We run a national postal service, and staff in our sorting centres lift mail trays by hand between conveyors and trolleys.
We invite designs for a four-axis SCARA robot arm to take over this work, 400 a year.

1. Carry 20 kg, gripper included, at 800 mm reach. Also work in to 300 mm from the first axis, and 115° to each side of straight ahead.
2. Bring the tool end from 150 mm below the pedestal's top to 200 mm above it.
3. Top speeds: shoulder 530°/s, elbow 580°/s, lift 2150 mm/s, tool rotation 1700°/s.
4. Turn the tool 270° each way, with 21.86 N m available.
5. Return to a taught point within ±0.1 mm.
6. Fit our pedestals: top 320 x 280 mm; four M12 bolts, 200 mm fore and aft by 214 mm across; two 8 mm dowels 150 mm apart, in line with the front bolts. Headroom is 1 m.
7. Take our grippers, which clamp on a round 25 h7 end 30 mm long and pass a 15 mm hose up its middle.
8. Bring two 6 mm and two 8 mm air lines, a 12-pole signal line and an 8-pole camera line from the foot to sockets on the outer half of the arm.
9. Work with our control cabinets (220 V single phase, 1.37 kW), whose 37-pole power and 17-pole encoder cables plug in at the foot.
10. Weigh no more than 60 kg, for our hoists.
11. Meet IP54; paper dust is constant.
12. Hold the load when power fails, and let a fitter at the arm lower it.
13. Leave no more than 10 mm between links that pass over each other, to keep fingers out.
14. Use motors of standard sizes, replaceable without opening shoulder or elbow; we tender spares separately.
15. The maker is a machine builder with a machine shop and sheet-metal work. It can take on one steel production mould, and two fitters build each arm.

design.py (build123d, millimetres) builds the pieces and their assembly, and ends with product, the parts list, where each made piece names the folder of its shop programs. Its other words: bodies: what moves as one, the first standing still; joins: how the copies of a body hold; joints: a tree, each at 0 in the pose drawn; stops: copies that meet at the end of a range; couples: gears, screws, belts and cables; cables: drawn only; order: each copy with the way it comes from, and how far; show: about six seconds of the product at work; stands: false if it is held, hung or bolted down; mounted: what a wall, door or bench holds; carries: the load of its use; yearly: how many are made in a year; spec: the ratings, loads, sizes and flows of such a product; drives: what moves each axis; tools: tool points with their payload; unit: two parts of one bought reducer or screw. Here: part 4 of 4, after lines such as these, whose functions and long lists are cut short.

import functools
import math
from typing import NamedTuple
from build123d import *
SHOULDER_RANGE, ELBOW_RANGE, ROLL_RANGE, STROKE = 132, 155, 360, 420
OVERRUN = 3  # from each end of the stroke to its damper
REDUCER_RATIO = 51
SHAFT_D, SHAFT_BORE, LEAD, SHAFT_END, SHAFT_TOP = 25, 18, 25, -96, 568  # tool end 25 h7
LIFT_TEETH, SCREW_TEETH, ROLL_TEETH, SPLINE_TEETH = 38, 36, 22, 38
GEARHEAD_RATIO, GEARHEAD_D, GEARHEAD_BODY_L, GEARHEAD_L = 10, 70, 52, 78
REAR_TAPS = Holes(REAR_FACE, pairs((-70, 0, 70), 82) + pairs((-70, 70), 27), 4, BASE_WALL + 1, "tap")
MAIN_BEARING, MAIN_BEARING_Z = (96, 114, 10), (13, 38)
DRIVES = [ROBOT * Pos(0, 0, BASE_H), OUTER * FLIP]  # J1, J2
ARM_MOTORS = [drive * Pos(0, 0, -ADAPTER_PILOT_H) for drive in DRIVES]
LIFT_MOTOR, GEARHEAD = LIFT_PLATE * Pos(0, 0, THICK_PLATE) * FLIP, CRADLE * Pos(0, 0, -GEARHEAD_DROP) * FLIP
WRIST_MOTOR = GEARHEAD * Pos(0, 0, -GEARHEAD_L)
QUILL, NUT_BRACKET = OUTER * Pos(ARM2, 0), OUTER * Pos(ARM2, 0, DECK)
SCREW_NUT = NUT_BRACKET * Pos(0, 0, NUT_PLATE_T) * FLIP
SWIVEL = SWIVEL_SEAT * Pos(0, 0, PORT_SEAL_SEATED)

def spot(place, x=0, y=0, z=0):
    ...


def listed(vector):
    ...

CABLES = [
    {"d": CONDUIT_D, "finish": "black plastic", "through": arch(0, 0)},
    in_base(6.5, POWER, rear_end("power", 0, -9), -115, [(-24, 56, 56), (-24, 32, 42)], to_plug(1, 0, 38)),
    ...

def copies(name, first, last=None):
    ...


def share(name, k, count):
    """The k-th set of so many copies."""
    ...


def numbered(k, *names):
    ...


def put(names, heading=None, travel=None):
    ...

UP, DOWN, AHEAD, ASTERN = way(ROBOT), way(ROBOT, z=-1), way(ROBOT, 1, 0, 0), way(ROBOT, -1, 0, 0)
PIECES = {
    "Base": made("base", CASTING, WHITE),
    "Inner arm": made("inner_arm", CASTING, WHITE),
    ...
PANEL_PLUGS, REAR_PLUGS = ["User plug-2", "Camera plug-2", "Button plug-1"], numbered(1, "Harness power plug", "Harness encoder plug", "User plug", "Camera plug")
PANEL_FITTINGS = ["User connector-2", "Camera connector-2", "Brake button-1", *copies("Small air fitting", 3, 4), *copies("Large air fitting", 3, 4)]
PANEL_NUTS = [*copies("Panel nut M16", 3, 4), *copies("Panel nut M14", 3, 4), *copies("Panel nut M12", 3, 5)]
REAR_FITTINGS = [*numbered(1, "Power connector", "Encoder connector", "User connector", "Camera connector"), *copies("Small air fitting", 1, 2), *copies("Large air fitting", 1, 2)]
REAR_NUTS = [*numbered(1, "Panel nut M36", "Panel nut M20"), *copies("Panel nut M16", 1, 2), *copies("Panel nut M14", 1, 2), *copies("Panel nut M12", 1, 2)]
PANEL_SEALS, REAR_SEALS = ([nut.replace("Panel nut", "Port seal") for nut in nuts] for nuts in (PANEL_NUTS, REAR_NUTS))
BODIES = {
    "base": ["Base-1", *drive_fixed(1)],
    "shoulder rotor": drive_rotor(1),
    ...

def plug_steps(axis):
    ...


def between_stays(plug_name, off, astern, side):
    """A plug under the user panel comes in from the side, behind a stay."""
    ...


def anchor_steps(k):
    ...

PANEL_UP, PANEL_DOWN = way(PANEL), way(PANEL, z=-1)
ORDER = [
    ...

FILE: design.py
    {"group": "quill", "steps": [
        put(["Screw spline shaft-1", "Screw nut-1", "Screw nut bearing-1"]), put("Drop damper-1", UP, 450), put("Nut bracket-1", DOWN, 200), put("Guard O-ring-1", UP, 480), put("Shaft guard-1", UP, 480),
        put(copies("Guard screw", 1, 6), UP, 150), put("Screw pulley-1", DOWN, 180), put(share("Pulley screw", 1, 6), DOWN, 40), put("Tension nut-1", ASTERN, 10), put("Tension screw-1", ASTERN, 20),
        put("Upper collar-1", UP, 20), put("Collar screw-1", ASTERN, 35)]},
    # The lift belt drops in with its motor, and the screw pulley comes down into its loop; it is set to 130 N a strand from the nut bracket
    put("@lift drive", UP, 120), put("@quill", UP, 200), put(copies("Nut bracket screw", 1, 4), UP, 60), put(share("Slide washer", 1, 4), UP, 140), put(copies("Motor plate screw", 1, 4), UP, 150),
    put("Lower collar-1", DOWN, 50), put("Collar screw-2", ASTERN, 35),

    put("Swivel tie plate-1", UP, 20), put(copies("Bracket lock washer", 7, 8), UP, 20), put(copies("Harness bracket screw", 7, 8), UP, 30),
    {"group": "panel", "steps": [put("User panel-1"), put(PANEL_SEALS, PANEL_UP, 5), put(PANEL_FITTINGS, PANEL_UP, 25), put(PANEL_NUTS, PANEL_DOWN, 25)]},
    {"group": "harness bracket", "steps": [
        put("Harness bracket-1"), put("Swivel nut-1", DOWN, 20), put(copies("Bracket stay", 1, 2), DOWN, 10), put("Earth stud-2", UP, 15), put("@panel", PANEL_UP, 30),
        put(copies("Panel lock washer", 1, 2), PANEL_UP, 10), put(copies("Panel screw", 1, 2), PANEL_UP, 15), put("Port seal M40-1", UP, 10), put(["Swivel base-1", "Swivel sleeve-1"], UP, 30)]},
    put("@harness bracket", UP, 190), put(copies("Bracket lock washer", 1, 6), UP, 20), put(copies("Harness bracket screw", 1, 6), UP, 30), put("Panel gasket-1", PANEL_UP, 15), put("Swivel gasket-1", UP, 25),
    # The harness comes with riser, gland, conduit and elbow threaded on. Its arm end goes through the raised cover and down the swivel, plug by plug; no fitting is turned round it but the sleeve and the gland's nut
    between_stays("Button plug-1", PANEL_DOWN, 65, -1), between_stays("Camera plug-2", PANEL_DOWN, 42, -1), between_stays("User plug-2", PANEL_DOWN, 42, 1),
    between_stays("Power plug-3", ASTERN, 58, 1), between_stays("Encoder plug-3", ASTERN, 68, -1), *plug_steps(2), *plug_steps(4), put("Earth lug-2", DOWN, 10), put("Earth nut-2", DOWN, 15), *anchor_steps(2),
    put("Cover-1", UP, 500), put(share("Cover screw", 1, 4), PANEL_UP, 25), put(share("Cover screw", 2, 4), UP, 20), put("Guard gasket-1", UP, 350), put("Boss cap-1", UP, 350), put("Swivel elbow-1", UP, 30),

    {"group": "riser", "steps": [put("Riser plate-1"), put("Riser foot-1", UP, 10), put("Riser-1", UP, 10), put("Riser tie plate-1", DOWN, 10), put("Conduit gland-1", UP, 20), *anchor_steps(1)]},
    put("Riser gasket-1", UP, 20), put("@riser", UP, 40), put(copies("Riser plate screw", 1, 4), UP, 20), *plug_steps(1),
    {"group": "battery board", "steps": [put("Battery board-1"), put("Battery holder-1", AHEAD, 10), put("Battery-1", AHEAD, 20)]},
    {"group": "rear plate", "steps": [
        put("Rear plate-1"), put([*copies("Standoff", 1, 4), "Earth stud-1"], ASTERN, 15), put(REAR_SEALS, ASTERN, 5), put(REAR_FITTINGS, ASTERN, 25), put(REAR_NUTS, AHEAD, 25),
        put("@battery board", AHEAD, 20), put(copies("Board screw", 1, 4), AHEAD, 15), put("Earth lug-1", AHEAD, 10), put("Earth nut-1", AHEAD, 15), put(REAR_PLUGS, AHEAD, 10)]},
    put("Earth lug-3", ASTERN, 15), put("Earth screw-1", ASTERN, 20), put("Rear gasket-1", ASTERN, 10), put("@rear plate", ASTERN, 50), put(copies("Rear plate screw", 1, len(REAR_TAPS.at)), ASTERN, 20),
    put("Floor gasket-1", DOWN, 10), put("Floor lid-1", DOWN, 10), put(copies("Floor screw", 1, 6), DOWN, 20),
]


def hinge(name, on, moves, place, **more):
    return {"name": name, "type": "hinge", "on": on, "moves": moves, "at": listed(spot(place)), "axis": [0, 0, 1], **more}


def servo_drive(joint, motor, k, gain, speed, **more):
    """gain: what the joint gives for each N m of the motor."""
    rated = {"Arm motor": 2.39, "Lift motor": 2.39, "Wrist motor": 1.27}[motor] * gain
    return {"joint": joint, "by": numbered(k, f"{motor} stator", f"{motor} rotor"), "rated": round(rated, 1), "peak": round(3 * rated), "speed": speed, **more}


REDUCER_EFFICIENCY, SCREW_EFFICIENCY, GEARHEAD_EFFICIENCY, BELT_EFFICIENCY = 0.85, 0.9, 0.97, 0.98
LIFT_GAIN = SCREW_TEETH / LIFT_TEETH * BELT_EFFICIENCY * 2000 * math.pi / LEAD * SCREW_EFFICIENCY
ROLL_GAIN = GEARHEAD_RATIO * GEARHEAD_EFFICIENCY * SPLINE_TEETH / ROLL_TEETH * BELT_EFFICIENCY
ROLL_ALLOWED = 21.86  # N m
PAYLOAD = 20  # kg
TOOL = listed(spot(QUILL, z=SHAFT_END))

product = {
    "name": "Four-axis SCARA robot",
    "yearly": 400,
    "pieces": PIECES,
    "bodies": BODIES,
    "joins": [
        ["Riser-1", "Riser foot-1", "weld"], ["Riser foot-1", "Riser plate-1", "weld"],  # TIG fillets of 1.5 mm all round, which stay under the inner arm
        ["Swivel nut-1", "Harness bracket-1", "weld"],  # three TIG tacks
        ["Riser tie plate-1", "Riser plate-1", "weld"], *[[stay, "Harness bracket-1", "weld"] for stay in copies("Bracket stay", 1, 2)],  # in a jig that sets the bracket's height
        *[[tie, held, "tie"] for k, plate in ((1, "Riser tie plate-1"), (2, "Swivel tie plate-1")) for tie in share("Cable tie", k, 2) for held in (plate, f"Harness sleeve-{k}")],
        *[[f"Input seal-{k}", f"Motor flange-{k}", "press"] for k in (1, 2)],
        *[[f"Shoulder buffer-{k}", f"Shoulder striker-{k + 1}", "press"] for k in (1, 2)],
        ["Earth stud-1", "Rear plate-1", "press"], ["Earth stud-2", "Harness bracket-1", "press"],
        *[[standoff, "Rear plate-1", "press"] for standoff in copies("Standoff", 1, 4)],
        ["Drop damper-1", "Screw nut-1", "glue"], ["Stroke damper-1", "Spline nut-1", "glue"],
        ["Upper collar-1", "Screw spline shaft-1", "clamp"], ["Lower collar-1", "Screw spline shaft-1", "clamp"],
        ["Battery holder-1", "Battery board-1", "solder"], ["Battery-1", "Battery holder-1", "snap"],
    ],
    "joints": [
        hinge("shoulder", "base", "inner arm", DRIVES[0] * Pos(0, 0, MAIN_BEARING_Z[1]), range=[-SHOULDER_RANGE, SHOULDER_RANGE]),
        hinge("elbow", "inner arm", "outer arm", DRIVES[1] * Pos(0, 0, MAIN_BEARING_Z[1]), range=[-ELBOW_RANGE, ELBOW_RANGE]),
        hinge("roll", "outer arm", "spline nut", QUILL, range=[-ROLL_RANGE, ROLL_RANGE]),
        {"name": "lift", "type": "slide", "on": "spline nut", "moves": "shaft", "at": listed(spot(QUILL)), "axis": [0, 0, 1], "range": [-STROKE - OVERRUN, OVERRUN]},
        hinge("shoulder rotor", "base", "shoulder rotor", ARM_MOTORS[0]),
        hinge("elbow rotor", "outer arm", "elbow rotor", ARM_MOTORS[1]),
        hinge("screw nut", "outer arm", "screw nut", SCREW_NUT),
        hinge("lift rotor", "outer arm", "lift rotor", LIFT_MOTOR),
        hinge("gearhead", "outer arm", "gearhead", GEARHEAD),
        hinge("roll rotor", "outer arm", "roll rotor", WRIST_MOTOR),
        hinge("swivel", "outer arm", "swivel", SWIVEL, range=[-ELBOW_RANGE, ELBOW_RANGE]),
    ],
    # The controller ends the swing of shoulder and elbow, and the lift's 420 mm stroke. The buffers stand just beyond, at 132.3 and 156.7 degrees;
    # the shoulder's striker then lands on the steel head inside the buffer at 133.3, and the inner arm would need 134.7 to touch the riser
    "stops": [{"joint": "lift", "at": OVERRUN, "between": ["Lower collar-1", "Stroke damper-1"]}, {"joint": "lift", "at": -STROKE - OVERRUN, "between": ["Upper collar-1", "Drop damper-1"]}],
    "couples": [
        {"follows": "shoulder rotor", "drive": "shoulder", "ratio": REDUCER_RATIO, "between": ["Input gear-1", "Reducer carrier-1"], "unit": True},
        {"follows": "elbow rotor", "drive": "elbow", "ratio": -REDUCER_RATIO, "between": ["Input gear-2", "Reducer carrier-2"], "unit": True},
        {"follows": "screw nut", "drive": "lift", "ratio": -360 / LEAD, "between": ["Screw nut-1", "Screw spline shaft-1"], "unit": True},  # it also turns with the roll, to keep the height
        {"follows": "lift rotor", "drive": "screw nut", "between": ["Lift motor pulley-1", "Screw pulley-1"], "belt": "Lift belt-1"},
        {"follows": "gearhead", "drive": "roll", "between": ["Roll motor pulley-1", "Spline pulley-1"], "belt": "Roll belt-1"},
        {"follows": "roll rotor", "drive": "gearhead", "ratio": GEARHEAD_RATIO, "between": ["Gearhead hub-1", "Gearhead shaft-1"], "unit": True},
        {"follows": "swivel", "drive": "elbow", "ratio": -1, "cable": True},
    ],
    "drives": [
        servo_drive("shoulder", "Arm motor", 1, REDUCER_RATIO * REDUCER_EFFICIENCY, 530),
        servo_drive("elbow", "Arm motor", 2, REDUCER_RATIO * REDUCER_EFFICIENCY, 580),
        servo_drive("lift", "Lift motor", 1, LIFT_GAIN, 2150, brake=True, **{"with": "roll"}),
        servo_drive("roll", "Wrist motor", 1, ROLL_GAIN, 1700, brake=True),
    ],
    "tools": [{"on": "Screw spline shaft-1", "at": TOOL, "payload_kg": PAYLOAD}],
    "carries": [{"on": ["Screw spline shaft-1"], "newtons": 10 * PAYLOAD}],
    "cables": CABLES,
    "order": ORDER,
    "show": [
        {"move": {"shoulder": 50, "elbow": 60, "roll": -110}, "seconds": 1},
        {"move": {"lift": -220}, "seconds": 0.6},
        {"move": {"lift": 0}, "seconds": 0.6},
        {"move": {"shoulder": -85, "elbow": 105, "roll": 250}, "seconds": 1.5},
        {"move": {"lift": -220}, "seconds": 0.6},
        {"move": {"lift": 0}, "seconds": 0.6},
        {"move": {"shoulder": 0, "elbow": 0, "roll": 0}, "seconds": 1.1},
    ],
    "stands": False,
    "mounted": ["Base-1"],
    "spec": {"grams": 50000, "volts": 220, "watts": 1370, "ip": 54,
             "loads": [{"on": "Screw spline shaft-1", "newtons": 10 * PAYLOAD, "way": [0, 0, -1], "at": TOOL}, {"joint": "roll", "newton_metres": ROLL_ALLOWED}]},
}
